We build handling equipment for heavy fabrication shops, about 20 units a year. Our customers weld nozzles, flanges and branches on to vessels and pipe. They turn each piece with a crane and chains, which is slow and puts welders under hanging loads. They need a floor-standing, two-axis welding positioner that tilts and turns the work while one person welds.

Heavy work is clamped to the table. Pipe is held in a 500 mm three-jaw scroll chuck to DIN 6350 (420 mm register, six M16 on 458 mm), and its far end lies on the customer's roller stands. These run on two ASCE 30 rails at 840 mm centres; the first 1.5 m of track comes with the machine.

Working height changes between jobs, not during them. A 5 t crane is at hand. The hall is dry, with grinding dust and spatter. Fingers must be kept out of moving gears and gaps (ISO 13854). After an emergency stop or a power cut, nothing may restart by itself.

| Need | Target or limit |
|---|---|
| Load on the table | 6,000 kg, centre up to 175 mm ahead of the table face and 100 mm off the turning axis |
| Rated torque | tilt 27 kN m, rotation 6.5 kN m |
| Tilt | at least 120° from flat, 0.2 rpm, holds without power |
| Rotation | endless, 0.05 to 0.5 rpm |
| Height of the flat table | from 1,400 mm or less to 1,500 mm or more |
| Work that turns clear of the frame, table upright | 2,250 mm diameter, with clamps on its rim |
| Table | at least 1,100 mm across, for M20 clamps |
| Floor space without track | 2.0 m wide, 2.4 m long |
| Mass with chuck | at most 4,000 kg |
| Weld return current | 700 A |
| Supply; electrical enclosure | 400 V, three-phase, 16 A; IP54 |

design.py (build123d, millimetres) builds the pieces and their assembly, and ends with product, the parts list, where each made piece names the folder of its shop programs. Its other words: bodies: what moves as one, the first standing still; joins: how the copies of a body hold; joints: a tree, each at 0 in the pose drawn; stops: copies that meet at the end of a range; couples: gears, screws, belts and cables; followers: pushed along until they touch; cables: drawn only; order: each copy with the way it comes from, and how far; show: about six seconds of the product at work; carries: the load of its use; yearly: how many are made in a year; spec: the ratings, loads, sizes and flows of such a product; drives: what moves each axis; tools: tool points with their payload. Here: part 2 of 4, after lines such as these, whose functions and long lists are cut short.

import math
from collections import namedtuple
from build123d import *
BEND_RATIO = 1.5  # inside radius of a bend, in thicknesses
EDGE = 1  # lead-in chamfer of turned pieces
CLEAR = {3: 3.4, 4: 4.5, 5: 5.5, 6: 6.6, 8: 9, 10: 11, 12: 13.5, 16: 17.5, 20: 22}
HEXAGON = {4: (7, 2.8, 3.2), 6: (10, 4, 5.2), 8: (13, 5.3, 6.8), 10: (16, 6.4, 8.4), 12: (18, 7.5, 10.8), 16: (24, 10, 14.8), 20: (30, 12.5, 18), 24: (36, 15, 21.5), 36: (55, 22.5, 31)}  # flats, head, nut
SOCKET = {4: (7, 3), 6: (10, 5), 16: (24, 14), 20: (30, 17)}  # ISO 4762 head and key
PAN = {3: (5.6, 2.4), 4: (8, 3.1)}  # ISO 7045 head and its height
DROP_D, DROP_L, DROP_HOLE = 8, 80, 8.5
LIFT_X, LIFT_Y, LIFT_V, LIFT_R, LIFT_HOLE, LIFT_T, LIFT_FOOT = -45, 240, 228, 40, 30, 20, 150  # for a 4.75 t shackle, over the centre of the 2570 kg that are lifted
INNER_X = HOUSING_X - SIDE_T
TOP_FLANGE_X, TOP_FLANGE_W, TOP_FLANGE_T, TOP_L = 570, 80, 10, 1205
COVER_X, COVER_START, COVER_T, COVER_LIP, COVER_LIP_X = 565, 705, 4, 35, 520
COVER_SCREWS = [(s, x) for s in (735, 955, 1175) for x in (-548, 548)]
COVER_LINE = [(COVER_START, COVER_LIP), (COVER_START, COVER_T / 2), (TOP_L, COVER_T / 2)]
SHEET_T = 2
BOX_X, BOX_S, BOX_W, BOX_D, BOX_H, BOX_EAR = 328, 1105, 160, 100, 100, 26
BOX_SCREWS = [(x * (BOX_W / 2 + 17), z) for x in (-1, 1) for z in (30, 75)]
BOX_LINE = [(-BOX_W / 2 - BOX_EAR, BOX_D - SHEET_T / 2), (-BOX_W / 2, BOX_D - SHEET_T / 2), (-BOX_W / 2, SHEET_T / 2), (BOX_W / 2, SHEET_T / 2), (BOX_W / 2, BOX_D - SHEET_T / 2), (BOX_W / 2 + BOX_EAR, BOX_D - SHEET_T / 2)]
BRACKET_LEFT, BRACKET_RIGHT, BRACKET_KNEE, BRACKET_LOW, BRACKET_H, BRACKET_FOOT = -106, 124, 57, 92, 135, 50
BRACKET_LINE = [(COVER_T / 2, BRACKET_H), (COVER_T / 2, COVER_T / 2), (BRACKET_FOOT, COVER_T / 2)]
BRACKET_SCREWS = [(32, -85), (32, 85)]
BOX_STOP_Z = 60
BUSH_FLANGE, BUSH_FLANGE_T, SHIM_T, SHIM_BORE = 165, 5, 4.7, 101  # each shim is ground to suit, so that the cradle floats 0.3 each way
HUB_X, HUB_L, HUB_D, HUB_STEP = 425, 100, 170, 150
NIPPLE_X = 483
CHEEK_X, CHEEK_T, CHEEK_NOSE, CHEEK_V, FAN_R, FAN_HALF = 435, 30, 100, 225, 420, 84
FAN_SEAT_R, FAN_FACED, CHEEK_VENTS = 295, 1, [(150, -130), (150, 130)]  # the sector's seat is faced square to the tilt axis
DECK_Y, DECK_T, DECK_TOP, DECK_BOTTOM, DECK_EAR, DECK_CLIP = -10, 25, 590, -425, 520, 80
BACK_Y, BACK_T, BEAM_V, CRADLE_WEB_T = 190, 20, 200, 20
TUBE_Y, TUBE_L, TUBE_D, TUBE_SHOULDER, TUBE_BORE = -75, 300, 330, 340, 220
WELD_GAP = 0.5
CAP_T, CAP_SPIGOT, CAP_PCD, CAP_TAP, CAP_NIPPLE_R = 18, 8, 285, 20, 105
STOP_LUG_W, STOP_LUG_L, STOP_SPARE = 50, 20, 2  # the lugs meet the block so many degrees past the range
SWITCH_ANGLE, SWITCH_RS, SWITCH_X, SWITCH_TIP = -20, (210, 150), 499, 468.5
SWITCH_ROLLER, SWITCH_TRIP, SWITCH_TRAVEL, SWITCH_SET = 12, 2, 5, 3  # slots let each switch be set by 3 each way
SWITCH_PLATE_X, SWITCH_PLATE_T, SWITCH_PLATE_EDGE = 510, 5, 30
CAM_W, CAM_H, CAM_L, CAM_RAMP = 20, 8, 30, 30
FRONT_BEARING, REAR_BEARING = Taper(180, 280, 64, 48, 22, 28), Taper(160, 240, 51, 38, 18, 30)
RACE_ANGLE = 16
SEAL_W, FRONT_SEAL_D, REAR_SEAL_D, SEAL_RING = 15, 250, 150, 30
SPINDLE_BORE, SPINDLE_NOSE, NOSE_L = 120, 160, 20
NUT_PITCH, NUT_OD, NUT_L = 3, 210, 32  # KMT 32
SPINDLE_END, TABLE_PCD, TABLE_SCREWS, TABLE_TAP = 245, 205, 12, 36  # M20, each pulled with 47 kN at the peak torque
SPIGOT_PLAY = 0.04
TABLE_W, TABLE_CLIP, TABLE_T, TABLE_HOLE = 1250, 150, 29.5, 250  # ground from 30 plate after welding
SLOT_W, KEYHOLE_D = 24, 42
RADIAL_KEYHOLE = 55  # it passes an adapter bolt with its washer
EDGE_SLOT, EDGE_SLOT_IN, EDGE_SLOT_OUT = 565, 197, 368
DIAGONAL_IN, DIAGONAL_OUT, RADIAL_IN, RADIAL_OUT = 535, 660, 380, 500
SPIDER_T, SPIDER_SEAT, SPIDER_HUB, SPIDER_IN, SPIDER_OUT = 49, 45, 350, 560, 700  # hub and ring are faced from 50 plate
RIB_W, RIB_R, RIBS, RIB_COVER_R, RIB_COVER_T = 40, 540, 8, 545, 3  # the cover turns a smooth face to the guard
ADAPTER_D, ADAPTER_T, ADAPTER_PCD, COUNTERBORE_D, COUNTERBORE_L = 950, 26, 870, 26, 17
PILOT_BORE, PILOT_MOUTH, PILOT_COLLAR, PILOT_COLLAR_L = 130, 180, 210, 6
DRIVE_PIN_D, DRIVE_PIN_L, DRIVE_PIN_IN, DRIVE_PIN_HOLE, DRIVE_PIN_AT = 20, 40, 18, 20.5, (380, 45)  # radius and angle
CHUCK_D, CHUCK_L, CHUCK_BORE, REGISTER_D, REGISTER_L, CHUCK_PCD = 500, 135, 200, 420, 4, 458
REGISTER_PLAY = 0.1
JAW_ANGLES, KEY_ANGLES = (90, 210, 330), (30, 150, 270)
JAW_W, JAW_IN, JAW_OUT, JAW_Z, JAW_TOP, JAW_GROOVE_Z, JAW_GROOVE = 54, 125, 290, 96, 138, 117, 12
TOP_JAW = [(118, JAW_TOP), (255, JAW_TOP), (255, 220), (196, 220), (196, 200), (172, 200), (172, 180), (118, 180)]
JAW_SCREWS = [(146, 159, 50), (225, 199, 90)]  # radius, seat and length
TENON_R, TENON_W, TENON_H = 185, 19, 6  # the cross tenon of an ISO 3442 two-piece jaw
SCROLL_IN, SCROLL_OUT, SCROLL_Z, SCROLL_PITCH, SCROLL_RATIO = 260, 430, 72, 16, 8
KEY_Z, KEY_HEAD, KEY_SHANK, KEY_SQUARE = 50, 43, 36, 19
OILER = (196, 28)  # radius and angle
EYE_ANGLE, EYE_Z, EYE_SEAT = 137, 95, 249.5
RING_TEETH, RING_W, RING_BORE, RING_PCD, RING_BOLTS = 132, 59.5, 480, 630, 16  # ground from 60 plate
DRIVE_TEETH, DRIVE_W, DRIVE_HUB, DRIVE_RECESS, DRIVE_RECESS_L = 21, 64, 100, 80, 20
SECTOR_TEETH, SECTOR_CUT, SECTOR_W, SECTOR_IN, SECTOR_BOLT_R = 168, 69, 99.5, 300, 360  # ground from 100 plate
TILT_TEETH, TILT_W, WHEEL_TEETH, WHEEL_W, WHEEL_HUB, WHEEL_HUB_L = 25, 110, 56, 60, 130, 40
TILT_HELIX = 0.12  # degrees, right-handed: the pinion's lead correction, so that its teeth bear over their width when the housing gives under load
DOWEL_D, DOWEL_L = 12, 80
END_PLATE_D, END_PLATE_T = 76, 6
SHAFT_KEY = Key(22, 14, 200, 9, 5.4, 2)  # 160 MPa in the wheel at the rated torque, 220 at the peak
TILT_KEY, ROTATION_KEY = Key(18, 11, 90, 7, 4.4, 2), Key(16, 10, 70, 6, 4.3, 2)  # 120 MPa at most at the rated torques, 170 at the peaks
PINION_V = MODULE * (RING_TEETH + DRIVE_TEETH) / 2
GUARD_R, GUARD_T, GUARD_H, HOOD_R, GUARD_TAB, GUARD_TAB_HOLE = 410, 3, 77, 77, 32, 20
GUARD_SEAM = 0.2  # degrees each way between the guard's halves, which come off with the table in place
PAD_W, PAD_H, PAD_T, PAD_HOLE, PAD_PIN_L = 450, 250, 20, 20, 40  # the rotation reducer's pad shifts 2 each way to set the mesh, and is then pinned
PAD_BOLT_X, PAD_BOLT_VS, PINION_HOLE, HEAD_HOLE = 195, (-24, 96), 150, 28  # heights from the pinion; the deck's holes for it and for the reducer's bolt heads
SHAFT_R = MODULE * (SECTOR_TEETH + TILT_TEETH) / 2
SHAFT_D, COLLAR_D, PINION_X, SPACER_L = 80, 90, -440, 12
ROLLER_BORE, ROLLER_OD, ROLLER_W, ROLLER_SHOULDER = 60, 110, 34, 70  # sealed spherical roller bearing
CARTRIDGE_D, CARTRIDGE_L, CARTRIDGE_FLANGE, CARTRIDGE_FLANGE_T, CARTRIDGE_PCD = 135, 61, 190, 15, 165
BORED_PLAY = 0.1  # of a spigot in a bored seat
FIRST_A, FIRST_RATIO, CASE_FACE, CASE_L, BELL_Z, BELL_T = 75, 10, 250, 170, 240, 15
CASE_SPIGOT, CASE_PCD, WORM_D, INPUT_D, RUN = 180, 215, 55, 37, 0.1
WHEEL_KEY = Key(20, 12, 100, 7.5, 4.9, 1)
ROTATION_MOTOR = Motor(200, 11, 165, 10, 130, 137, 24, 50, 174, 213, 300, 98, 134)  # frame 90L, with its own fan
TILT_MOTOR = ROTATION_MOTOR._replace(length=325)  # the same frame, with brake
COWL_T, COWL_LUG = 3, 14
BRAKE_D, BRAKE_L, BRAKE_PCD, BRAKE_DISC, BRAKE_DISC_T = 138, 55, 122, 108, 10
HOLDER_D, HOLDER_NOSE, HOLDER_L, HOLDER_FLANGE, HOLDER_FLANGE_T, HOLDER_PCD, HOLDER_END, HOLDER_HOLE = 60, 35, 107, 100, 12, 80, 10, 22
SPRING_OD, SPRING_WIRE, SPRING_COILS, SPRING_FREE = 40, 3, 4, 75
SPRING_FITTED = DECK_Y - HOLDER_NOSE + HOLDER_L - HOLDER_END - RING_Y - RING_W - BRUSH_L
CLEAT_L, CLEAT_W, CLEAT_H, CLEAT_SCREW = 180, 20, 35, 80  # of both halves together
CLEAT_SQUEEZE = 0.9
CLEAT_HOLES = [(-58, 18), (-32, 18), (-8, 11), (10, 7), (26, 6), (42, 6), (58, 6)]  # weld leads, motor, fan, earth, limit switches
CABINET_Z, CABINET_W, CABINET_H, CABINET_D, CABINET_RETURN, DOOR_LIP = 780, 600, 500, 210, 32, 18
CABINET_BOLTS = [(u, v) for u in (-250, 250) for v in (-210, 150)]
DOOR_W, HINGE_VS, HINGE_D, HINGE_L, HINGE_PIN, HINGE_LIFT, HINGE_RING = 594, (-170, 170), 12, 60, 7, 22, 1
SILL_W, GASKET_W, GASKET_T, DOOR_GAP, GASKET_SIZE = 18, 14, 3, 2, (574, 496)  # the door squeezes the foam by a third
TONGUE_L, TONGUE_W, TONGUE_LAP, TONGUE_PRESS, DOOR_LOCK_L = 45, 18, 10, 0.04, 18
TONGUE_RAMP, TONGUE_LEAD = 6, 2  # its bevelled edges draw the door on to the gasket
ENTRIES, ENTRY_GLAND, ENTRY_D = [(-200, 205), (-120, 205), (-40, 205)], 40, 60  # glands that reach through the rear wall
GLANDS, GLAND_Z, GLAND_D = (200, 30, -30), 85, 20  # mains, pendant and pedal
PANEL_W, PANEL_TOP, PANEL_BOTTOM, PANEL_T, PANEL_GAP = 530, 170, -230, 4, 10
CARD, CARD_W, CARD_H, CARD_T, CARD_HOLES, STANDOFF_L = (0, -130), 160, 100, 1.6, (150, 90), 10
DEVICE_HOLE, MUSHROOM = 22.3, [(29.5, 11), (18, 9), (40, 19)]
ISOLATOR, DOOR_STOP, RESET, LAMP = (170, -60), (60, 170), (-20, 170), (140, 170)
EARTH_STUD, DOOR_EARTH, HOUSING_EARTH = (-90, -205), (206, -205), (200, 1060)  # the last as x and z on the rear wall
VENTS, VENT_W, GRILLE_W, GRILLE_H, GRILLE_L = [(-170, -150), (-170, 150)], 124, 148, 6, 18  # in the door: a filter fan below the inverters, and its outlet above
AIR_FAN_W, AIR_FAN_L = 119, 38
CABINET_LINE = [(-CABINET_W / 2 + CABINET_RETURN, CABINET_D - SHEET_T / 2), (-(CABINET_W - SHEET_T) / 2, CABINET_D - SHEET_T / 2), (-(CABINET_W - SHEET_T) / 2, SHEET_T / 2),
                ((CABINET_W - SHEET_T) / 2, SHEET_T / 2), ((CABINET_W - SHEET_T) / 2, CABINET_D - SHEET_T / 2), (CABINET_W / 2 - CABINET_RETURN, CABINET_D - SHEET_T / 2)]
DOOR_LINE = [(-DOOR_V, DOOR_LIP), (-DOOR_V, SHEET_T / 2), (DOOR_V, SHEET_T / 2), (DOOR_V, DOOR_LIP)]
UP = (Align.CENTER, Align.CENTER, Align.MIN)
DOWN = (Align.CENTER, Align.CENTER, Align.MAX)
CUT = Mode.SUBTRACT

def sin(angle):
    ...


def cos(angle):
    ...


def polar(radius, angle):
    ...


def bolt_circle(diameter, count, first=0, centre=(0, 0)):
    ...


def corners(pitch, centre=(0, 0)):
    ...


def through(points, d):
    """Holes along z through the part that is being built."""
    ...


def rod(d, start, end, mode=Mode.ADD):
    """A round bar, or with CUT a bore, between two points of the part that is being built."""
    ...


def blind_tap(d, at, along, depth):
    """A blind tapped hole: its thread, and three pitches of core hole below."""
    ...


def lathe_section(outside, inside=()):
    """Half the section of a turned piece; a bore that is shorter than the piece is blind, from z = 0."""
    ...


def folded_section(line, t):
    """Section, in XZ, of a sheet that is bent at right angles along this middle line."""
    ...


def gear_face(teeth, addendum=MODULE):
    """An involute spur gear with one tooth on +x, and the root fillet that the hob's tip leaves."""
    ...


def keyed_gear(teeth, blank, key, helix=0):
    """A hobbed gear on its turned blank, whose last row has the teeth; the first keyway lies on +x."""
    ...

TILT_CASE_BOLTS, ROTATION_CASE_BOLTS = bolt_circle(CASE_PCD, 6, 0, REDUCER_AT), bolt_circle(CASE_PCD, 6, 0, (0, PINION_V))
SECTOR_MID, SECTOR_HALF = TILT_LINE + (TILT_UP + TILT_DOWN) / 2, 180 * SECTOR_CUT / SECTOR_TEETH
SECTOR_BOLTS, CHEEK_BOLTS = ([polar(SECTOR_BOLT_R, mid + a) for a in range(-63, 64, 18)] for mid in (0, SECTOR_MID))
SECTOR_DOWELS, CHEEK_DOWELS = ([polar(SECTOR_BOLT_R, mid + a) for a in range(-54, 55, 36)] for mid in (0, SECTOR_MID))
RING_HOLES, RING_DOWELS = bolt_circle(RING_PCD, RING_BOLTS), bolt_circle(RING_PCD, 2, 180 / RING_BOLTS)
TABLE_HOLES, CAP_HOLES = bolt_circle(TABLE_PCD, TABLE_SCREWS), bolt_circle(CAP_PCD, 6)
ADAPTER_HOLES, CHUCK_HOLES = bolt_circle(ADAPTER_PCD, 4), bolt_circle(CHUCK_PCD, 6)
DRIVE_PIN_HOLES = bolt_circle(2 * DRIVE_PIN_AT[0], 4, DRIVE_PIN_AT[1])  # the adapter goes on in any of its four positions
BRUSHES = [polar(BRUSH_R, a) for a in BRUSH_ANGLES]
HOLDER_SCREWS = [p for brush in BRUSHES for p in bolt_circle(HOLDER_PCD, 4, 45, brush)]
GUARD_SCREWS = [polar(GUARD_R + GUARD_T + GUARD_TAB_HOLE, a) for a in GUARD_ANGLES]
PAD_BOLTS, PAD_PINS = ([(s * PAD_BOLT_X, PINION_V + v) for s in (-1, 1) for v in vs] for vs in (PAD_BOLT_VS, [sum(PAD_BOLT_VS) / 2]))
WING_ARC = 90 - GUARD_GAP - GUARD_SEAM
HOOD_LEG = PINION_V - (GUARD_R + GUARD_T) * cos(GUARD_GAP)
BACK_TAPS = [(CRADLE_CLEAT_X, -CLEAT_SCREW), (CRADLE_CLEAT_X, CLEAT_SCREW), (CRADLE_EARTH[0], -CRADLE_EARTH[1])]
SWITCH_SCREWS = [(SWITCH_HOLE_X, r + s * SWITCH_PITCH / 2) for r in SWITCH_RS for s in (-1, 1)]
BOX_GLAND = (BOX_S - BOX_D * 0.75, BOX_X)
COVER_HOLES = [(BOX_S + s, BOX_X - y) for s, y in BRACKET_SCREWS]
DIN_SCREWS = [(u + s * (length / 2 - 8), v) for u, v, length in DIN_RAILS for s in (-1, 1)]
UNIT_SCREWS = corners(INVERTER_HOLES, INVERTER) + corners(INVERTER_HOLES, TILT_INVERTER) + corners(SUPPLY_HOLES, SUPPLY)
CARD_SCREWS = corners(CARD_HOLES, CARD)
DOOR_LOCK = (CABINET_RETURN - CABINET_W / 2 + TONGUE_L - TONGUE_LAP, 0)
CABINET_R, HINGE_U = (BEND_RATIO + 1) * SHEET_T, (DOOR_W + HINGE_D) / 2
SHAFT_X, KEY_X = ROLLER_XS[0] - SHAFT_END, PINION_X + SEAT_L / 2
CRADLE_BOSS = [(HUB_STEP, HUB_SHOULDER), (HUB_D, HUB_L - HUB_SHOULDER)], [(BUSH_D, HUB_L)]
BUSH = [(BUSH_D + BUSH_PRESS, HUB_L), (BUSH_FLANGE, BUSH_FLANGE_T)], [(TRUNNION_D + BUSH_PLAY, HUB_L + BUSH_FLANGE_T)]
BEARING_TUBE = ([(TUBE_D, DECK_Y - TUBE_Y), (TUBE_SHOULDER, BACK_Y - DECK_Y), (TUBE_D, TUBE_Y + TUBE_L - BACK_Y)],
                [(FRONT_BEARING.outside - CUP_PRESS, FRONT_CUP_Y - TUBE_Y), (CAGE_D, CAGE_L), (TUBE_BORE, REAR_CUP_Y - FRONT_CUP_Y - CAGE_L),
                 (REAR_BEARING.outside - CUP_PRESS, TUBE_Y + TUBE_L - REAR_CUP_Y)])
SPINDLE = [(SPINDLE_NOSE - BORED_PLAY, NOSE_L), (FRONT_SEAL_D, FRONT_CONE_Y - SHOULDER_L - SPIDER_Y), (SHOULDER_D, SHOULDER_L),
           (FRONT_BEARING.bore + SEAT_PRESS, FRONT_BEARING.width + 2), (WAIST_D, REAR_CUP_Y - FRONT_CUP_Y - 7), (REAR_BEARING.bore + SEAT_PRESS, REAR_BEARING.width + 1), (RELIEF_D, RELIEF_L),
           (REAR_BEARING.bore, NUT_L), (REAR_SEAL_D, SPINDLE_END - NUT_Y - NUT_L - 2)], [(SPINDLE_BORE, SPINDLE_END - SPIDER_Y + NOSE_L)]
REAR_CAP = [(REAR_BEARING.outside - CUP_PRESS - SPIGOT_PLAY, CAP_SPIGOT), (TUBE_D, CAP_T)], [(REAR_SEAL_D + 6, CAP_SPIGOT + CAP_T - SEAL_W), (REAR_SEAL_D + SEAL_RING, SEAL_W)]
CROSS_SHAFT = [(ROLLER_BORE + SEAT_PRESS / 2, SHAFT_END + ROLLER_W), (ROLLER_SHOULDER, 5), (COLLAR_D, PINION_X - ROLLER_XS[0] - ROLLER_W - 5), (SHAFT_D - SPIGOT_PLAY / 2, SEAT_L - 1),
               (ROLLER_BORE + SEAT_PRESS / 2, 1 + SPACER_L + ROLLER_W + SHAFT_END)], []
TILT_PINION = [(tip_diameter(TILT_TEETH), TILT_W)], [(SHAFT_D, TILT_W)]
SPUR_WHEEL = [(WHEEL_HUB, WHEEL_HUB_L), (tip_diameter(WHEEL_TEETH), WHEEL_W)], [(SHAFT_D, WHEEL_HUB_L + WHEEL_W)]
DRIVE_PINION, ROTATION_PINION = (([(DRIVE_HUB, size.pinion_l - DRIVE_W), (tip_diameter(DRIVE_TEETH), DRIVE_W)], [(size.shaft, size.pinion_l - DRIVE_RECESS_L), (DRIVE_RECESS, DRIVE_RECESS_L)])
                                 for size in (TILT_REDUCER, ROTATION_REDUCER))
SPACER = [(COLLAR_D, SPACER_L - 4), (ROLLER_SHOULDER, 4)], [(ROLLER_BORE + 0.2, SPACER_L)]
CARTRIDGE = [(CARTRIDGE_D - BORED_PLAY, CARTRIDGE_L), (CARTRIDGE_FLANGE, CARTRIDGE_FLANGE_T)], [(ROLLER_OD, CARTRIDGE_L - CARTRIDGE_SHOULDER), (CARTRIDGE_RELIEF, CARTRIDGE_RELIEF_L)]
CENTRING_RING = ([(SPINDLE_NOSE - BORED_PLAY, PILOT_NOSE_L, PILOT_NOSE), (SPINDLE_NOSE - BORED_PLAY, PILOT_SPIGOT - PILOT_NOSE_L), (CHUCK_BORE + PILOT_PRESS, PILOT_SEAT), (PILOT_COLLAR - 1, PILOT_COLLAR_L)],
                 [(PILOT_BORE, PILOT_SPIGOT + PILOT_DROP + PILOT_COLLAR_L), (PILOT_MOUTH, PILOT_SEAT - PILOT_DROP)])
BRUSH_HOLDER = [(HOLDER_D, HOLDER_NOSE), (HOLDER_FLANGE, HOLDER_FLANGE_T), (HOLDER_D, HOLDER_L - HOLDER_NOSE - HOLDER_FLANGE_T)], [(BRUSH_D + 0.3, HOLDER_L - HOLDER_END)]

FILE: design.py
def make_switch_plate():
    with BuildPart() as plate:
        with BuildSketch():
            with Locations((SWITCH_PLATE_X, min(SWITCH_RS) - SWITCH_PLATE_EDGE)):
                Rectangle(INNER_X - SWITCH_PLATE_X, max(SWITCH_RS) - min(SWITCH_RS) + 2 * SWITCH_PLATE_EDGE, align=Align.MIN)
            with Locations(*SWITCH_SCREWS):
                SlotCenterToCenter(2 * SWITCH_SET, CLEAR[4], mode=CUT)
        extrude(amount=SWITCH_PLATE_T)
    return plate.part


def make_top_cover():
    with BuildPart() as cover:
        extrude(folded_section(COVER_LINE, COVER_T), COVER_LIP_X, both=True)
        with Locations((COVER_START + (BEND_RATIO + 0.5) * COVER_T, 0)):
            Box(TOP_L - COVER_START - (BEND_RATIO + 0.5) * COVER_T, 2 * COVER_X, COVER_T, align=(Align.MIN, Align.CENTER, Align.MIN))
        through(COVER_SCREWS, CLEAR[8])
        through(COVER_HOLES, CLEAR[6])
        through([BOX_GLAND], GLAND_D + 0.4)
    return cover.part


def make_box_bracket():
    with BuildPart() as bracket:
        extrude(Pos(0, -BRACKET_LEFT) * folded_section(BRACKET_LINE, COVER_T), BRACKET_RIGHT - BRACKET_LEFT)
        with BuildSketch(Plane.YZ):
            Polygon((-BRACKET_KNEE, BRACKET_H), (-BRACKET_LEFT, BRACKET_LOW), (-BRACKET_LEFT, BRACKET_H), align=None)
        extrude(amount=COVER_T, mode=CUT)
        through(BRACKET_SCREWS, CLEAR[6])
        for x, z in BOX_SCREWS:
            rod(4, (0, -x, z), (COVER_T, -x, z), CUT)
        rod(DEVICE_HOLE, (0, 0, BOX_STOP_Z), (COVER_T, 0, BOX_STOP_Z), CUT)
    return bracket.part


def make_top_box():
    with BuildPart() as box:
        extrude(folded_section(BOX_LINE, SHEET_T), BOX_H)
        through([(x, -z) for x, z in BOX_SCREWS], CLEAR[4])
    return box.part


def make_box_lid():
    with BuildPart() as lid:
        with BuildSketch() as outline:
            Rectangle(BOX_W + SHEET_T, BOX_D, align=(Align.CENTER, Align.MAX))
            fillet(outline.vertices().group_by(Axis.Y)[0], (BEND_RATIO + 1) * SHEET_T)
        extrude(amount=SHEET_T)
    return lid.part


# Cradle

def make_deck():
    """The cradle's front plate. Its upper part shields the housing's opening when the table lies flat."""
    half = [(CHEEK_X - DECK_CLIP, DECK_BOTTOM), (CHEEK_X, DECK_BOTTOM + DECK_CLIP), (CHEEK_X, CHEEK_V), (DECK_EAR, CHEEK_V), (DECK_EAR, DECK_TOP)]
    with BuildPart() as deck:
        with BuildSketch():
            Polygon(*half, *[(-x, v) for x, v in half[::-1]], align=None)
            with Locations((-CHEEK_X, 0), (CHEEK_X, 0)):
                Rectangle(4 * (CHEEK_X - HUB_X), HUB_STEP + 10, mode=CUT)  # room for the bosses
        extrude(amount=DECK_T)
        through([(0, 0)], TUBE_D + WELD_GAP)
        through([(0, PINION_V)], PINION_HOLE)
        through(ROTATION_CASE_BOLTS, HEAD_HOLE)
        through(PAD_BOLTS, 16)
        through(PAD_PINS, DOWEL_D)
        through(BRUSHES, HOLDER_D + 1)
        through(HOLDER_SCREWS + GUARD_SCREWS, 6)
    return deck.part


def make_reducer_pad():
    """It is bolted to the rotation reducer on the bench, and to the deck from behind."""
    with BuildPart() as pad:
        with BuildSketch():
            with Locations((0, PINION_V)):
                RectangleRounded(PAD_W, PAD_H, PAD_T)
        extrude(amount=PAD_T)
        through([(0, PINION_V)], CASE_SPIGOT + BORED_PLAY)
        through(ROTATION_CASE_BOLTS, CLEAR[12])
        through(PAD_BOLTS, PAD_HOLE)
        through(PAD_PINS, DOWEL_D)
    return pad.part


def make_lifting_eye():
    """It stands on the cradle's upper web. With the table upright, the housing hangs level from it and slides freely on its posts."""
    rear = BACK_Y + BACK_T
    with BuildPart() as eye:
        with BuildSketch() as outline:
            Polygon((rear - LIFT_FOOT, BEAM_V), (LIFT_Y + LIFT_R, BEAM_V), (LIFT_Y + LIFT_R, LIFT_V + LIFT_R), (rear, LIFT_V + LIFT_R), (rear - LIFT_FOOT, BEAM_V + LIFT_T / 2), align=None)
            fillet(outline.vertices().group_by(Axis.X)[-1], LIFT_R - LIFT_T / 2)
        extrude(amount=LIFT_T)
        through([(LIFT_Y, LIFT_V)], LIFT_HOLE)
    return eye.part


def make_cradle_web():
    with BuildPart() as web:
        with BuildSketch():
            Rectangle(2 * CHEEK_X, BACK_Y - DECK_Y, align=(Align.CENTER, Align.MIN))
        extrude(amount=CRADLE_WEB_T)
    return web.part


def make_back_plate():
    with BuildPart() as plate:
        with BuildSketch():
            Rectangle(2 * CHEEK_X, 2 * BEAM_V)
            Circle((TUBE_D + WELD_GAP) / 2, mode=CUT)
        extrude(amount=BACK_T)
        through(BACK_TAPS, 6)
    return plate.part


def cheek_outline():
    with BuildSketch() as outline:
        with Locations((DECK_Y - DECK_T, 0)):
            Rectangle(BACK_Y + BACK_T - DECK_Y + DECK_T, 2 * CHEEK_V, align=(Align.MIN, Align.CENTER))
        Circle(CHEEK_NOSE)
    return outline.sketch


def make_right_cheek():
    with BuildPart() as cheek:
        extrude(cheek_outline(), CHEEK_T)
        through([(0, 0)], HUB_STEP + WELD_GAP)
    return cheek.part


def make_left_cheek():
    """It fans out to carry the sector and the stop lugs."""
    with BuildPart() as cheek:
        with BuildSketch():
            add(cheek_outline())
            with BuildLine():
                rim = CenterArc((0, 0), FAN_R, SECTOR_MID - FAN_HALF, 2 * FAN_HALF)
                Polyline(rim @ 1, (0, 0), rim @ 0)
            make_face()
        extrude(amount=CHEEK_T)
        with BuildSketch(Plane.XY.offset(CHEEK_T)):
            Circle(2 * FAN_R)
            Circle(FAN_SEAT_R, mode=CUT)
        extrude(amount=-FAN_FACED, mode=CUT)
        through([(0, 0)], HUB_STEP + WELD_GAP)
        through(CHEEK_VENTS, CLEAR[6])
        through(CHEEK_BOLTS, 20)
        through(CHEEK_DOWELS, DOWEL_D)
    return cheek.part


def make_cradle_boss():
    with BuildPart() as boss:
        revolve(lathe_section(*CRADLE_BOSS), Axis.Z)
        rod(10, (0, 0, NIPPLE_X - HUB_X), (HUB_D, 0, NIPPLE_X - HUB_X), CUT)  # M10 x 1 for the grease nipple
    return boss.part


def make_trunnion_bush():
    with BuildPart() as bush:
        revolve(lathe_section(*BUSH), Axis.Z)
        rod(6, (0, 0, NIPPLE_X - HUB_X), (HUB_D, 0, NIPPLE_X - HUB_X), CUT)  # grease way
    return bush.part


def make_thrust_shim():
    with BuildPart() as shim:
        Cylinder(BUSH_FLANGE / 2, SHIM_T, align=UP)
        through([(0, 0)], SHIM_BORE)
    return shim.part


def make_stop_lug():
    with BuildPart() as lug:
        Box(STOP_LUG_W, STOP_LUG_W, STOP_LUG_L, align=UP)
    return lug.part


def make_limit_cam():
    ramp = CAM_H / 2 * cos(CAM_RAMP) / sin(CAM_RAMP)
    with BuildPart() as cam:
        with BuildSketch(Plane.XZ):
            Polygon((-CAM_L / 2 - ramp, 0), (CAM_L / 2 + ramp, 0), (CAM_L / 2 - ramp, CAM_H), (ramp - CAM_L / 2, CAM_H), align=None)
        extrude(amount=CAM_W / 2, both=True)
    return cam.part


def make_bearing_tube():
    with BuildPart() as tube:
        revolve(lathe_section(*BEARING_TUBE), Axis.Z)
        for x, y in CAP_HOLES:
            blind_tap(10, (x, y, TUBE_L), (0, 0, -1), CAP_TAP)
    return tube.part


def make_rear_cap():
    with BuildPart() as cap:
        revolve(lathe_section(*REAR_CAP), Axis.Z)
        through(CAP_HOLES, CLEAR[10])
        through([(0, -CAP_NIPPLE_R)], 10)  # M10 x 1 for the grease nipple
    return cap.part


def guard_arc(angle):
    """A length of the ring gear's guard, from +x."""
    with BuildPart() as guard:
        with BuildSketch(Plane.XZ):
            with Locations((GUARD_R, 0)):
                Rectangle(GUARD_T, GUARD_H, align=Align.MIN)
        revolve(axis=Axis.Z, revolution_arc=angle)
    return guard.part


def make_gear_guard():
    """The lower half, which is drawn off downward."""
    return guard_arc(180 - 2 * GUARD_SEAM)


def make_guard_wing():
    """Two of them and the hood are the upper half, which is lifted off to grease and set the mesh."""
    return guard_arc(WING_ARC)


def make_pinion_hood():
    with BuildPart() as hood:
        with BuildSketch():
            Circle(HOOD_R + GUARD_T)
            Circle(HOOD_R, mode=CUT)
            split(bisect_by=Plane.XZ, keep=Keep.BOTTOM)
            with GridLocations(2 * HOOD_R + GUARD_T, 0, 2, 1):
                Rectangle(GUARD_T, HOOD_LEG, align=(Align.CENTER, Align.MAX))
        extrude(amount=GUARD_H)
    return hood.part


def make_guard_tab():
    with BuildPart() as tab:
        with BuildSketch() as outline:
            Rectangle(GUARD_TAB, GUARD_TAB, align=(Align.MIN, Align.CENTER))
            fillet(outline.vertices().group_by(Axis.X)[-1], 8)
        extrude(amount=GUARD_T)
        through([(GUARD_TAB_HOLE, 0)], CLEAR[6])
    return tab.part


def make_brush_holder():
    with BuildPart() as holder:
        revolve(lathe_section(*BRUSH_HOLDER), Axis.Z)
        through([(0, 0)], HOLDER_HOLE)
        through(bolt_circle(HOLDER_PCD, 4, 45), CLEAR[6])
    return holder.part


def make_brush_spring():
    with BuildPart() as spring:
        Cylinder(SPRING_OD / 2, SPRING_FITTED, align=UP)
        through([(0, 0)], SPRING_OD - 2 * SPRING_WIRE)
    return spring.part


def make_cable_cleat():
    """One of two like halves, which meet on y = 0."""
    with BuildPart() as cleat:
        with BuildSketch():
            Rectangle(CLEAT_L, CLEAT_H / 2, align=(Align.CENTER, Align.MIN))
            for x, d in CLEAT_HOLES:
                with Locations((x, 0)):
                    Circle(CLEAT_SQUEEZE * d / 2, mode=CUT)
        extrude(amount=CLEAT_W)
        for x in (-CLEAT_SCREW, CLEAT_SCREW):
            rod(CLEAR[6], (x, 0, CLEAT_W / 2), (x, CLEAT_H, CLEAT_W / 2), CUT)
    return cleat.part


# Gears and shafts

def make_sector():
    """In a trial fit it is shifted on its bolts to set the backlash at both ends, and then pinned."""
    reach = 2 * SHAFT_R
    with BuildPart() as sector:
        with BuildSketch():
            add(gear_face(SECTOR_TEETH))
            Polygon((0, 0), polar(reach, -SECTOR_HALF), (reach, 0), polar(reach, SECTOR_HALF), align=None, mode=Mode.INTERSECT)
            Circle(SECTOR_IN, mode=CUT)
        extrude(amount=SECTOR_W)
        through(SECTOR_BOLTS, CLEAR[20])
        through(SECTOR_DOWELS, DOWEL_D)
    return sector.part


def make_ring_gear():
    with BuildPart() as gear:
        extrude(gear_face(RING_TEETH), RING_W)
        through([(0, 0)], RING_BORE)
        through(RING_HOLES, CLEAR[16])
        through(RING_DOWELS, DOWEL_D)
    return gear.part


def make_tilt_pinion():
    return keyed_gear(TILT_TEETH, TILT_PINION, SHAFT_KEY, TILT_HELIX)


def make_spur_wheel():
    return keyed_gear(WHEEL_TEETH, SPUR_WHEEL, SHAFT_KEY)


def make_drive_pinion():
    """It is keyed to the tilt reducer's output shaft; its end plate and bolt are sunk."""
    return keyed_gear(DRIVE_TEETH, DRIVE_PINION, TILT_KEY)


def make_rotation_pinion():
    return keyed_gear(DRIVE_TEETH, ROTATION_PINION, ROTATION_KEY)


def make_end_plate():
    with BuildPart() as plate:
        Cylinder(END_PLATE_D / 2, END_PLATE_T, align=UP)
        through([(0, 0)], CLEAR[16])
    return plate.part


def make_cross_shaft():
    with BuildPart() as shaft:
        revolve(lathe_section(*CROSS_SHAFT), Axis.Z)
        with Locations((0, 0, KEY_X - SHAFT_X)), PolarLocations(0, SHAFT_KEY.count):
            add(parallel_key(SHAFT_KEY, SHAFT_D), mode=CUT)
    return shaft.part


def make_shaft_spacer():
    with BuildPart() as spacer:
        revolve(lathe_section(*SPACER), Axis.Z)
    return spacer.part


def make_bearing_cartridge():
    with BuildPart() as cartridge:
        revolve(lathe_section(*CARTRIDGE), Axis.Z)
        through(bolt_circle(CARTRIDGE_PCD, 6), CLEAR[12])
    return cartridge.part


def make_spindle():
    """Its M160 x 3 thread takes the lock nut that sets the bearings."""
    with BuildPart() as spindle:
        revolve(lathe_section(*SPINDLE), Axis.Z)
        for x, y in TABLE_HOLES:
            blind_tap(20, (x, y, NOSE_L), (0, 0, 1), TABLE_TAP)
    return spindle.part


# Table

def make_table_plate():
    """It is bare under the adapter and its washers, where the weld current crosses."""
    far, near = TABLE_W / 2, TABLE_W / 2 - TABLE_CLIP
    slots = [((s * EDGE_SLOT_IN, EDGE_SLOT), (s * EDGE_SLOT_OUT, EDGE_SLOT)) for s in (-1, 1)] + [(polar(DIAGONAL_IN, 45), polar(DIAGONAL_OUT, 45))]
    with BuildSketch() as quarter:
        for inner, outer in slots:
            SlotArc(Edge.make_line(inner, outer), SLOT_W)
            with Locations(outer):
                Circle(KEYHOLE_D / 2)
        SlotArc(Edge.make_line((0, RADIAL_IN), (0, RADIAL_OUT)), SLOT_W)
        with Locations((0, RADIAL_IN)):
            Circle(RADIAL_KEYHOLE / 2)
    with BuildPart() as table:
        with BuildSketch():
            Polygon((far, -near), (far, near), (near, far), (-near, far), (-far, near), (-far, -near), (-near, -far), (near, -far), align=None)
            with PolarLocations(0, 4):
                add(quarter.sketch, mode=CUT)
        extrude(amount=TABLE_T)
        through([(0, 0)], TABLE_HOLE)
        through(DRIVE_PIN_HOLES, DRIVE_PIN_HOLE)
    return table.part


def make_rib_spider():
    """The hub, spokes and ring behind the table. A step on the spokes centres the ring gear."""
    with BuildPart() as spider:
        with BuildSketch():
            Circle(SPIDER_OUT / 2)
            Circle(SPIDER_IN / 2, mode=CUT)
            Circle(SPIDER_HUB / 2)
            with PolarLocations(RING_PCD / 4, RIBS, 180 / RIBS):
                Rectangle(RING_PCD / 2, RIB_W)
        extrude(amount=SPIDER_T)
        with BuildSketch(Plane.XY.offset(SPIDER_SEAT)):
            Circle(SPIDER_OUT)
            Circle((RING_BORE - BORED_PLAY) / 2, mode=CUT)
        extrude(amount=SPIDER_T, mode=CUT)
        through([(0, 0)], SPINDLE_NOSE)
        through(TABLE_HOLES, CLEAR[20])
        through(RING_HOLES, 16)
        through(RING_DOWELS, DOWEL_D)
    return spider.part


def make_table_rib():
    """It carries on a spoke of the spider."""
    with BuildPart() as rib:
        Box(RIB_R - SPIDER_OUT / 2, RIB_W, RIB_W, align=(Align.MIN, Align.CENTER, Align.MIN))
    return rib.part


def make_rib_cover():
    """It boxes the ribs in, so that none of them shears past the guard or the hood."""
    with BuildPart() as cover:
        Cylinder(RIB_COVER_R, RIB_COVER_T, align=UP)
        through([(0, 0)], SPIDER_OUT + 4 * WELD_GAP)
    return cover.part


def make_centring_ring():
    """It is pressed into the adapter as its spigot."""
    with BuildPart() as ring:
        revolve(lathe_section(*CENTRING_RING), Axis.Z)
    return ring.part

def make_adapter():
    with BuildPart() as adapter:
        Cylinder(ADAPTER_D / 2, ADAPTER_T, align=UP)
        Cylinder((REGISTER_D - REGISTER_PLAY) / 2, ADAPTER_T + REGISTER_L, align=UP)
        through([(0, 0)], CHUCK_BORE)
        through(ADAPTER_HOLES, CLEAR[20])
        through(CHUCK_HOLES, CLEAR[16])
        with Locations(*CHUCK_HOLES):
            Cylinder(COUNTERBORE_D / 2, COUNTERBORE_L, align=UP, mode=CUT)
        with Locations((0, 0, ADAPTER_T + REGISTER_L)):
            Cylinder(PILOT_COLLAR / 2, PILOT_COLLAR_L, align=DOWN, mode=CUT)
        with Locations(polar(*DRIVE_PIN_AT)):
            Cylinder(DRIVE_PIN_D / 2, DRIVE_PIN_IN, align=UP, mode=CUT)
    return adapter.part


# Cabinet

def make_cabinet_shell():
    with BuildPart() as shell:
        extrude(folded_section(CABINET_LINE, SHEET_T), CABINET_H / 2, both=True)
        through(CABINET_BOLTS, CLEAR[8])
        through(ENTRIES, ENTRY_GLAND + 0.4)
    return shell.part


def make_cabinet_top():
    with BuildPart() as top:
        with BuildSketch():
            RectangleRounded(CABINET_W, CABINET_D, CABINET_R, align=(Align.CENTER, Align.MIN))
        extrude(amount=SHEET_T)
    return top.part


def make_gland_plate():
    with BuildPart() as plate:
        add(make_cabinet_top())
        through([(u, GLAND_Z) for u in GLANDS], GLAND_D + 0.4)
    return plate.part


def make_door_sill():
    """Two of them and the shell's returns are the frame that the gasket seals on."""
    with BuildPart() as sill:
        Box(CABINET_W - 2 * CABINET_RETURN, SILL_W, SHEET_T, align=UP)
    return sill.part


def make_cabinet_door():
    with BuildPart() as door:
        extrude(folded_section(DOOR_LINE, SHEET_T), DOOR_W / 2, both=True)
        through([(v, u) for u, v in (ISOLATOR, DOOR_STOP, RESET, LAMP, DOOR_LOCK)], DEVICE_HOLE)
        through([DOOR_EARTH[::-1]], CLEAR[6])
        with BuildSketch():
            with Locations(*[(v, u) for u, v in VENTS]):
                Rectangle(VENT_W, VENT_W)
        extrude(amount=SHEET_T, mode=CUT)
    return door.part


def make_mounting_plate():
    with BuildPart() as plate:
        with BuildSketch():
            with Locations((0, PANEL_BOTTOM)):
                RectangleRounded(PANEL_W, PANEL_TOP - PANEL_BOTTOM, 5, align=(Align.CENTER, Align.MIN))
        extrude(amount=PANEL_T)
        through(CABINET_BOLTS, CLEAR[8])
        through(DIN_SCREWS + UNIT_SCREWS, 4)
        through(CARD_SCREWS, 3)
        through([EARTH_STUD], 6)
    return plate.part


def make_relay_card():
    with BuildPart() as card:
        Box(CARD_W, CARD_H, CARD_T, align=UP)
        through(corners(CARD_HOLES), 3.2)
    return card.part


# Bought: fasteners

def hexagon(flats, low, high):
    with BuildSketch(Plane.XY.offset(low)) as outline:
        RegularPolygon(flats / 2, 6, major_radius=False)
    with BuildPart() as prism:
        Cylinder(flats * 0.58, high - low, align=UP)
        chamfer(prism.edges().filter_by(GeomType.CIRCLE), min(0.06 * flats, 0.4 * (high - low)))
        extrude(Pos(0, 0, -low) * outline.sketch, high - low, mode=Mode.INTERSECT)
    return Pos(0, 0, low) * prism.part


def hex_bolt(d, length):
    with BuildPart() as bolt:
        add(hexagon(HEXAGON[d][0], 0, HEXAGON[d][1]))
        Cylinder(d / 2, length, align=DOWN)
        chamfer(bolt.edges().group_by(Axis.Z)[0], 0.6)
    return bolt.part


def hex_nut(d, height=None):
    with BuildPart() as nut:
        add(hexagon(HEXAGON[d][0], 0, height or HEXAGON[d][2]))
        through([(0, 0)], d)
    return nut.part


def insert_nut():
    with BuildPart() as nut:
        add(hex_nut(4))
        with Locations((0, 0, HEXAGON[4][2])):
            Cone(3.3, 2.8, 1.8, align=UP)
        through([(0, 0)], 4)
    return nut.part


def cap_screw(d, length):
    head, key = SOCKET[d]
    with BuildPart() as screw:
        Cylinder(head / 2, d, align=UP)
        Cylinder(d / 2, length, align=DOWN)
        chamfer(screw.edges().group_by(Axis.Z)[0] + screw.edges().group_by(Axis.Z)[-1], 0.5)
        with BuildSketch(Plane.XY.offset(d)):
            RegularPolygon(key / 2, 6, major_radius=False)
        extrude(amount=-0.55 * d, mode=CUT)
    return screw.part


def pan_screw(d, length):
    head, height = PAN[d]
    with BuildPart() as screw:
        Cylinder(head / 2, height, align=UP)
        fillet(screw.edges().group_by(Axis.Z)[-1], height / 2)
        Cylinder(d / 2, length, align=DOWN)
        with Locations((0, 0, height)), PolarLocations(0, 2, 0, 180):
            Box(d, d / 5, height, mode=CUT)
    return screw.part


def plain_ring(outside, bore, length):
    with BuildPart() as ring:
        Cylinder(outside / 2, length, align=UP)
        through([(0, 0)], bore)
    return ring.part


def spring_pin(d, length):
    with BuildPart() as pin:
        revolve(lathe_section([(d, length)], [(0.6 * d, length)]), Axis.Z)
        Box(d, 1, length, align=(Align.MIN, Align.CENTER, Align.MIN), mode=CUT)
    return pin.part


def parallel_key(size, d):
    """It lies on +x in a shaft of this diameter."""
    with BuildPart() as key:
        with BuildSketch(Plane.YZ.offset(d / 2 - size.shaft)):
            SlotOverall(size.length, size.width, rotation=90)
        extrude(amount=size.height)
    return key.part


def drop_pin():
    with BuildPart() as pin:
        Cylinder(DROP_D / 2, DROP_L, align=DOWN)
        Cylinder(7, 3, align=UP)
        chamfer(pin.edges().group_by(Axis.Z)[0], 1)
    return pin.part


def grease_nipple():
    with BuildPart() as nipple:
        add(hexagon(11, 0, 3))
        with BuildSketch(Plane.XZ):
            Polygon((0, -5.5), (5, -5.5), (5, 0), (3, 0), (3, 3), (2.4, 5), (3.2, 7), (3.2, 8), (1.6, 10.5), (0, 10.5), align=None)
        revolve(axis=Axis.Z)
    return nipple.part


def eye_bolt():
    with BuildPart() as bolt:
        Cylinder(6, 20.5, align=DOWN)
        Cylinder(15, 4.5, align=UP)
        with Locations((0, 0, 4.5)):
            Cone(14.7, 3.4, 5.5, align=UP)
        with Locations(Location((0, 0, 26), (90, 0, 0))):
            Torus(21, 6)
    return bolt.part


def on_hinge(y):
    """A point on the axis of a bullet hinge, which lies on z = 0 with its ring at y = 0."""
    return 0, y, HINGE_D / 2


def hinge_half(pinned):
    side = -1 if pinned else 1
    with BuildPart() as half:
        rod(HINGE_D, on_hinge(side * HINGE_RING / 2), on_hinge(side * HINGE_L / 2))
        fillet(half.edges().filter_by(GeomType.CIRCLE).sort_by(Axis.Y)[0 if pinned else -1], 0.36 * HINGE_D)
        if pinned:
            rod(HINGE_PIN, on_hinge(-HINGE_RING), on_hinge(HINGE_LIFT))
            chamfer(half.edges().filter_by(GeomType.CIRCLE).sort_by(Axis.Y)[-1], 0.15 * HINGE_PIN)
        else:
            rod(HINGE_PIN + 0.2, on_hinge(0), on_hinge(HINGE_LIFT + 1), CUT)
    return half.part


def hinge_ring():
    with BuildPart() as ring:
        rod(HINGE_D, on_hinge(0.02 - HINGE_RING / 2), on_hinge(HINGE_RING / 2 - 0.02))
        rod(HINGE_PIN + 0.2, on_hinge(-HINGE_RING), on_hinge(HINGE_RING), CUT)
    return ring.part


def lock_barrel():
    with BuildPart() as case:
        add(panel_part([(28, 4)], 22, DOOR_LOCK_L))
        through([(0, 0)], 14 + RUN)
    return case.part


def lock_tongue():
    """The lock's insert with its cranked tongue, which lies along +x behind the door and the shell's return."""
    root, tip = -DOOR_LOCK_L - RUN, TONGUE_PRESS - 2 * SHEET_T - DOOR_GAP
    with BuildPart() as tongue:
        with BuildSketch(Plane.XZ):
            Polygon((-9, root), (-9, root - 3), (21, root - 3), (27, tip - 3), (TONGUE_L, tip - 3), (TONGUE_L, tip), (25, tip), (19, root), align=None)
        extrude(amount=TONGUE_W / 2, both=True)
        with BuildSketch(Plane.YZ):
            Polygon((TONGUE_W / 2 - TONGUE_RAMP, tip), (TONGUE_W / 2, tip - TONGUE_LEAD), (TONGUE_W / 2, tip), align=None)
            mirror(about=Plane.YZ)
        extrude(amount=TONGUE_L, mode=CUT)
        rod(14, (0, 0, root), (0, 0, -4))
        rod(5, (0, 0, root), (0, 0, 4))
        Box(3, 12, 8)  # for the double-bit key
    return tongue.part


def door_gasket():
    width, height = GASKET_SIZE
    with BuildPart() as gasket:
        with BuildSketch():
            Rectangle(width, height)
            Rectangle(width - 2 * GASKET_W, height - 2 * GASKET_W, mode=CUT)
        extrude(amount=GASKET_T)
    return gasket.part


def filter_grille():
    """Louvres that look down, with a mat behind them; two barbs hold it in the door."""
    half, window = VENT_W / 2 - RUN, VENT_W - 12
    with BuildPart() as grille:
        with BuildSketch():
            RectangleRounded(GRILLE_W, GRILLE_W, 5)
        extrude(amount=GRILLE_H)
        Box(2 * half, 2 * half, GRILLE_L, align=DOWN)
        with BuildSketch(Plane.YZ):
            with Locations((0, GRILLE_H)), GridLocations(12, 0, 9, 1):
                Rectangle(5, 4 * GRILLE_H, rotation=30)
        extrude(amount=window / 2, both=True, mode=CUT)
        with BuildSketch(Plane.XZ):
            Polygon((half, -SHEET_T), (half + 0.6, -SHEET_T), (half, -4 * SHEET_T), align=None)
            mirror(about=Plane.YZ)
        extrude(amount=10, both=True)
    return grille.part


def filter_fan():
    with BuildPart() as fan:
        add(filter_grille())
        with BuildSketch(Plane.XY.offset(-GRILLE_L)):
            RectangleRounded(AIR_FAN_W, AIR_FAN_W, 6)
            Circle(AIR_FAN_W / 2 - 3, mode=CUT)
            Circle(22)
            with PolarLocations(AIR_FAN_W / 4, 7):
                Rectangle(AIR_FAN_W / 2 - 2, 3)
        extrude(amount=-AIR_FAN_L)
    return fan.part


def standoff():
    with BuildPart() as spacer:
        add(hexagon(5.5, 0, STANDOFF_L))
        Cylinder(1.5, 6, align=DOWN)
        rod(3, (0, 0, STANDOFF_L), (0, 0, STANDOFF_L - 7), CUT)
    return spacer.part


# Bought: bearings and seals

def race_radius(size, z):
    return size.outside / 2 - size.roller / 3 - (size.cup - z) * sin(RACE_ANGLE) / cos(RACE_ANGLE)


def bearing_cup(size):
    """Its back lies on z = 0."""
    with BuildPart() as cup:
        Cylinder(size.outside / 2, size.cup, align=UP)
        chamfer(cup.edges().filter_by(GeomType.CIRCLE), 2)
        Cone(race_radius(size, 0), race_radius(size, size.cup), size.cup, align=UP, mode=CUT)
    return cup.part


def bearing_cone(size):
    """The inner ring with its rollers; its back lies on z = width."""
    low, high, gap = 0.2 * size.width, 0.85 * size.width, size.roller / cos(RACE_ANGLE)
    inner = [race_radius(size, z) - gap + 0.5 for z in (low, high)]
    middle = 0.5 * size.width
    with BuildPart() as cone:
        with BuildSketch(Plane.XZ):
            Polygon((size.bore / 2 + 2, 0), (inner[0], 0), (inner[0], low), (inner[1], high), (inner[1] + 4, high), (inner[1] + 4, size.width), (size.bore / 2 + 2, size.width),
                    (size.bore / 2, size.width - 2), (size.bore / 2, 2), align=None)
        revolve(axis=Axis.Z)
        with PolarLocations(race_radius(size, middle) - gap / 2 - 0.03, size.count), Locations(Location((0, 0, middle), (0, RACE_ANGLE, 0))):
            Cylinder(size.roller / 2, 0.58 * size.width)
    return cone.part


def roller_ring(outer):
    """One ring of the sealed spherical roller bearing; the outer one holds the rollers and seals."""
    race = [(ROLLER_BORE + 14, 6), (ROLLER_BORE + 22, ROLLER_W - 12), (ROLLER_BORE + 14, 6)]
    with BuildPart() as ring:
        if outer:
            revolve(lathe_section([(ROLLER_OD, ROLLER_W)], [(d + RUN, length) for d, length in race]), Axis.Z)
            for z in (0, ROLLER_W - 1):
                rod(ROLLER_OD - 14, (0, 0, z), (0, 0, z + 1), CUT)
        else:
            revolve(lathe_section(race, [(ROLLER_BORE, ROLLER_W)]), Axis.Z)
    return ring.part


def shaft_seal(d):
    """Its air side lies on z = 0."""
    r, wall = d / 2, SEAL_RING / 2
    with BuildPart() as seal:
        with BuildSketch(Plane.XZ):
            Polygon((r + 3, 0), (r + wall, 0), (r + wall, SEAL_W), (r + wall - 4, SEAL_W), (r + wall - 4, 4), (r + 5, 4), (r + 5, SEAL_W - 1), (r + 3, SEAL_W - 1), (r, SEAL_W - 4), (r, SEAL_W - 5), (r + 3, 4), align=None)
        revolve(axis=Axis.Z)
    return seal.part


def lock_nut():
    with BuildPart() as nut:
        revolve(lathe_section([(NUT_OD - 25, 4), (NUT_OD, NUT_L - 4)], [(REAR_BEARING.bore, NUT_L)]), Axis.Z)
        with PolarLocations(NUT_OD / 2, 4):
            Box(14, 16, NUT_L, align=UP, mode=CUT)
    return nut.part


# Bought: reducers and motors. A reducer's face lies on z = 0 and its output shaft points to -z; hand is the side of its main worm.

def reducer_case(size, motor, hand):
    worm_y, input_y, first_x, mid = hand * size.worm_a, hand * (size.worm_a + FIRST_A), size.first_x, CASE_L / 2
    with BuildPart() as case:
        revolve(lathe_section([(CASE_FACE, 25), (size.case_d, CASE_L - 45), (size.case_d - 40, 12), (size.journal + 60, 8)]), Axis.Z)
        Cylinder(CASE_SPIGOT / 2, 5, align=DOWN)
        for z in range(45, CASE_L - 30, 20):
            rod(size.case_d + 12, (0, 0, z - 2), (0, 0, z + 2))  # cooling ribs
        rod(2 * WORM_D, (-size.case_d / 2, worm_y, mid), (first_x, worm_y, mid))
        rod(2 * FIRST_A + 4, (first_x - 55, worm_y, mid), (first_x + 55, worm_y, mid))
        rod(2 * INPUT_D + 16, (first_x, input_y, 10), (first_x, input_y, BELL_Z))
        rod(motor.flange, (first_x, input_y, BELL_Z - BELL_T), (first_x, input_y, BELL_Z))
        rod(size.case_d - 40, (0, 0, 30), (0, 0, CASE_L - 30), CUT)  # oil rooms
        rod(WORM_D + 20, (-90, worm_y, mid), (90, worm_y, mid), CUT)
        rod(2 * FIRST_A - 20, (first_x - 35, worm_y, mid), (first_x + 35, worm_y, mid), CUT)
        rod(INPUT_D + 16, (first_x, input_y, mid - 45), (first_x, input_y, mid + 45), CUT)
        rod(size.journal + RUN, (0, 0, -5), (0, 0, CASE_L - 10), CUT)  # bearings
        rod(WORM_D - 15 + RUN, (-120, worm_y, mid), (first_x + 48, worm_y, mid), CUT)
        rod(INPUT_D - 7 + RUN, (first_x, input_y, 20), (first_x, input_y, mid), CUT)
        rod(INPUT_D + 8 + RUN, (first_x, input_y, mid), (first_x, input_y, BELL_Z), CUT)
        rod(motor.spigot, (first_x, input_y, BELL_Z - 5), (first_x, input_y, BELL_Z), CUT)
        for x, y in bolt_circle(motor.pcd, 4, 45, (first_x, input_y)):
            rod(motor.bolt, (x, y, BELL_Z - BELL_T), (x, y, BELL_Z), CUT)
        for x, y in bolt_circle(CASE_PCD, 6):
            rod(12, (x, y, 0), (x, y, 24), CUT)
    return case.part


def reducer_threads(size, motor, hand):
    return ([tapped(12, (x, y, 0), (x, y, 24)) for x, y in bolt_circle(CASE_PCD, 6)]
            + [tapped(motor.bolt, (x, y, BELL_Z), (x, y, BELL_Z - BELL_T)) for x, y in bolt_circle(motor.pcd, 4, 45, (size.first_x, hand * (size.worm_a + FIRST_A)))])


def output_shaft(size, out):
    shoulder, end = size.pinion_l - out, DRIVE_RECESS_L + 1 - out
    with BuildPart() as shaft:
        rod(size.journal, (0, 0, shoulder), (0, 0, CASE_L - 10 - RUN))
        rod(size.shaft, (0, 0, end), (0, 0, shoulder))
        chamfer(shaft.edges().group_by(Axis.Z)[0], EDGE)
        with Locations((0, 0, (end + shoulder) / 2)), PolarLocations(0, size.key.count):
            add(parallel_key(size.key, size.shaft))
        with Locations((0, 0, CASE_L / 2)):
            add(parallel_key(WHEEL_KEY, size.journal))
        rod(16, (0, 0, end), (0, 0, end + 36), CUT)
    return shaft.part


def worm_wheel(size):
    rim = 2 * size.worm_a - WORM_D - 1
    with BuildPart() as wheel:
        hub = (CASE_L - 60 - 2 * RUN - 44) / 2
        revolve(Pos(0, 0, 30 + RUN) * lathe_section([(size.journal + 30, hub), (rim, 44), (size.journal + 30, hub)], [(size.journal, 2 * hub + 44)]), Axis.Z)
        Box(size.journal / 2 + WHEEL_KEY.hub, WHEEL_KEY.width, CASE_L, align=(Align.MIN, Align.CENTER, Align.MIN), mode=CUT)
    return wheel.part


def main_worm(size):
    """It runs along z, with the main wheel at z = 0."""
    with BuildPart() as worm:
        rod(WORM_D - 15, (0, 0, RUN - 120), (0, 0, size.first_x + 48 - RUN))
        rod(WORM_D, (0, 0, -60), (0, 0, 60))
    return worm.part


def first_wheel(size):
    with BuildPart() as wheel:
        revolve(Pos(0, 0, size.first_x - 34) * lathe_section([(WORM_D + 5, 19), (2 * FIRST_A - INPUT_D - 1, 30), (WORM_D + 5, 19)], [(WORM_D - 15, 68)]), Axis.Z)
    return wheel.part


def motor_stub(motor, mode=Mode.ADD):
    """A motor's keyed shaft end, in the part that is being built."""
    rod(motor.shaft, (0, 0, 0), (0, 0, motor.shaft_l), mode)
    Box(8, motor.shaft / 2 + 3, motor.shaft_l, align=(Align.CENTER, Align.MIN, Align.MIN), mode=mode)


def input_worm(motor):
    """It lies as its motor does, whose shaft it takes."""
    mid = BELL_Z - CASE_L / 2
    with BuildPart() as worm:
        rod(INPUT_D + 8, (0, 0, 6), (0, 0, mid - 40))
        rod(INPUT_D, (0, 0, mid - 40), (0, 0, mid + 40))
        rod(INPUT_D - 7, (0, 0, mid), (0, 0, BELL_Z - 20 - RUN))
        motor_stub(motor, CUT)
    return worm.part


def motor_front(motor):
    return -motor.flange_t - 0.2 * motor.body


def motor_entry(motor):
    """Where the cable enters the terminal box."""
    return -motor.box / 2, motor.box_out - 25, motor_front(motor) - 0.62 * motor.box


def cowl_screw(motor, side):
    """Where a screw of the cowl starts and ends."""
    return [(side * (motor.body / 2 - depth), 0, -motor.stator - 6) for depth in (0, 12)]


def motor_stator(motor):
    """Its flange lies on z = 0, and it runs down to -z."""
    front, entry = motor_front(motor), motor_entry(motor)
    with BuildPart() as stator:
        with BuildSketch(Plane.XY.offset(front)):
            Circle(0.44 * motor.body)
            with PolarLocations(0.45 * motor.body, 24):
                Rectangle(0.09 * motor.body, 4)
        extrude(amount=-motor.stator - front)
        rod(0.96 * motor.body, (0, 0, front), (0, 0, front - 20))
        rod(motor.neck, (0, 0, 0), (0, 0, front))
        Cylinder(motor.flange / 2, motor.flange_t, align=DOWN)
        Cylinder(motor.spigot / 2, 3.5, align=UP)
        with Locations((0, 0, -motor.stator)), PolarLocations(motor.body / 2 - COWL_T - COWL_LUG / 2, 2):
            Box(COWL_LUG, 12, 24)  # lugs for the cowl
        with BuildSketch(Plane.XY.offset(-motor.stator)):
            Circle(motor.body)
            Circle(motor.body / 2 - COWL_T, mode=CUT)
        extrude(amount=-12, mode=CUT)
        for side in (-1, 1):
            rod(4, *cowl_screw(motor, side), CUT)
        with Locations((0, motor.box_out, entry[2])):
            Box(motor.box, motor.box_out - 0.35 * motor.body, motor.box, align=(Align.CENTER, Align.MAX, Align.CENTER))
            Box(motor.box + 4, 8, motor.box + 4, align=(Align.CENTER, Align.MAX, Align.CENTER))
        for x, y in bolt_circle(motor.pcd, 4, 45):
            rod(motor.bolt + 2, (x, y, 0), (x, y, -motor.flange_t), CUT)
        rod(motor.body / 2 + 1, (0, 0, front), (0, 0, 25 - motor.stator), CUT)
        through([(0, 0)], motor.shaft + RUN)
    return stator.part


def motor_rotor(motor, braked):
    with BuildPart() as rotor:
        motor_stub(motor)
        rod(motor.shaft, (0, 0, 0), (0, 0, 15 - motor.length if braked else -motor.stator))
        rod(motor.body / 2, (0, 0, motor_front(motor) - RUN), (0, 0, 25 + RUN - motor.stator))
        if braked:
            with Locations((0, 0, 30 - motor.length)), PolarLocations(0.22 * motor.body, 7):
                Box(0.34 * motor.body, 3, 28)  # fan blades
    return rotor.part


def motor_cowl(motor):
    with BuildPart() as cowl:
        rod(motor.body, (0, 0, -motor.stator), (0, 0, -motor.length))
        fillet(cowl.edges().group_by(Axis.Z)[0], 6)
        rod(motor.body - 2 * COWL_T, (0, 0, -motor.stator), (0, 0, 4 - motor.length), CUT)
        for side in (-1, 1):
            rod(CLEAR[4], *cowl_screw(motor, side), CUT)
        with BuildSketch(Plane.XY.offset(-motor.length)):
            with PolarLocations(0.26 * motor.body, 12):
                SlotOverall(0.28 * motor.body, 7)
        extrude(amount=4, mode=CUT)
    return cowl.part


def brake_body():
    """The coil, armature and three spacers of the spring brake, on the motor's rear shield."""
    seat = -TILT_MOTOR.stator
    with BuildPart() as brake:
        rod(BRAKE_D, (0, 0, seat - BRAKE_DISC_T - RUN), (0, 0, seat - BRAKE_L))
        for x, y in bolt_circle(BRAKE_PCD, 3, 90):
            rod(11, (x, y, seat), (x, y, seat - BRAKE_L - 6))
        through([(0, 0)], 43)
    return brake.part


def brake_disc():
    seat = -TILT_MOTOR.stator - RUN / 2
    with BuildPart() as disc:
        rod(BRAKE_DISC, (0, 0, seat), (0, 0, seat - BRAKE_DISC_T))
        rod(42, (0, 0, seat), (0, 0, seat - 25))
        through([(0, 0)], TILT_MOTOR.shaft)
    return disc.part


def cooling_fan():
    with BuildPart() as fan:
        with BuildSketch(Plane.XY.offset(4 - ROTATION_MOTOR.length)):
            Circle(75)
            Circle(70, mode=CUT)
            Circle(20)
            with PolarLocations(45, 7):
                Rectangle(54, 4, rotation=10)
        extrude(amount=50)
    return fan.part


# Bought: the chuck. Its back lies on z = 0; a jaw lies along +x.

def jaw_section(play=0):
    with BuildSketch(Plane.YZ) as section:
        with Locations((0, JAW_Z - play)):
            Rectangle(JAW_W + 2 * play, JAW_TOP - JAW_Z + play, align=(Align.CENTER, Align.MIN))
        with Locations((-JAW_W / 2, JAW_GROOVE_Z), (JAW_W / 2, JAW_GROOVE_Z)):
            Rectangle(16 - 2 * play, JAW_GROOVE - 2 * play, mode=CUT)
    return section.sketch


def chuck_body():
    with BuildPart() as body:
        revolve(lathe_section([(CHUCK_D, CHUCK_L)], [(REGISTER_D, REGISTER_L + 1), (CHUCK_BORE, CHUCK_L - REGISTER_L - 1)]), Axis.Z)
        add(Pos(0, 0, SCROLL_Z - RUN) * plain_ring(SCROLL_OUT + 1, SCROLL_IN - RUN, JAW_Z - SCROLL_Z + RUN), mode=CUT)
        for angle in JAW_ANGLES:
            extrude(Rot(0, 0, angle) * jaw_section(RUN / 2), CHUCK_D, mode=CUT)
        for angle in KEY_ANGLES:
            rod(KEY_SHANK + RUN, (*polar(SCROLL_IN / 2 + 10, angle), KEY_Z), (*polar(CHUCK_D, angle), KEY_Z), CUT)
            rod(KEY_HEAD + 3, (*polar(SCROLL_OUT / 2 - 45 - RUN, angle), KEY_Z), (*polar(SCROLL_OUT / 2 - 5 + RUN, angle), KEY_Z), CUT)
        for x, y in CHUCK_HOLES:
            rod(16, (x, y, 0), (x, y, 32), CUT)
        rod(26, (*polar(*OILER), CHUCK_L), (*polar(*OILER), CHUCK_L - 3), CUT)
        rod(31, (*polar(EYE_SEAT, EYE_ANGLE), EYE_Z), (*polar(CHUCK_D, EYE_ANGLE), EYE_Z), CUT)
        rod(12, (*polar(EYE_SEAT - 24, EYE_ANGLE), EYE_Z), (*polar(CHUCK_D, EYE_ANGLE), EYE_Z), CUT)
    return body.part


def chuck_scroll():
    with BuildPart() as scroll:
        add(Pos(0, 0, SCROLL_Z) * plain_ring(SCROLL_OUT, SCROLL_IN, JAW_Z - SCROLL_Z - 2 * RUN))
    return scroll.part


def chuck_pinion():
    end = CHUCK_D / 2 - 2
    with BuildPart() as pinion:
        rod(KEY_SHANK, (SCROLL_IN / 2 + 11, 0, KEY_Z), (end, 0, KEY_Z))
        rod(KEY_HEAD, (SCROLL_OUT / 2 - 45, 0, KEY_Z), (SCROLL_OUT / 2 - 5, 0, KEY_Z))
        with Locations((end, 0, KEY_Z)):
            Box(50, KEY_SQUARE, KEY_SQUARE, mode=CUT)
    return pinion.part


def master_jaw():
    with BuildPart() as jaw:
        extrude(Pos(JAW_IN, 0) * jaw_section(), JAW_OUT - JAW_IN)
        with Locations((TENON_R, 0, JAW_TOP)):
            Box(TENON_W, JAW_W, TENON_H + 0.5, align=DOWN, mode=CUT)
        for r, _, _ in JAW_SCREWS:
            rod(20, (r, 0, JAW_TOP), (r, 0, JAW_Z + 7), CUT)
    return jaw.part


def top_jaw():
    with BuildPart() as jaw:
        with BuildSketch(Plane.XZ):
            Polygon(*TOP_JAW, align=None)
        extrude(amount=JAW_W / 2, both=True)
        chamfer(jaw.edges().filter_by(Axis.Z).group_by(Axis.X)[0], 10)
        with Locations((TENON_R, 0, JAW_TOP)):
            Box(TENON_W - SPIGOT_PLAY, JAW_W, TENON_H, align=DOWN)
        for r, seat, _ in JAW_SCREWS:
            through([(r, 0)], CLEAR[20])
            rod(33, (r, 0, seat), (r, 0, seat + 40), CUT)
    return jaw.part
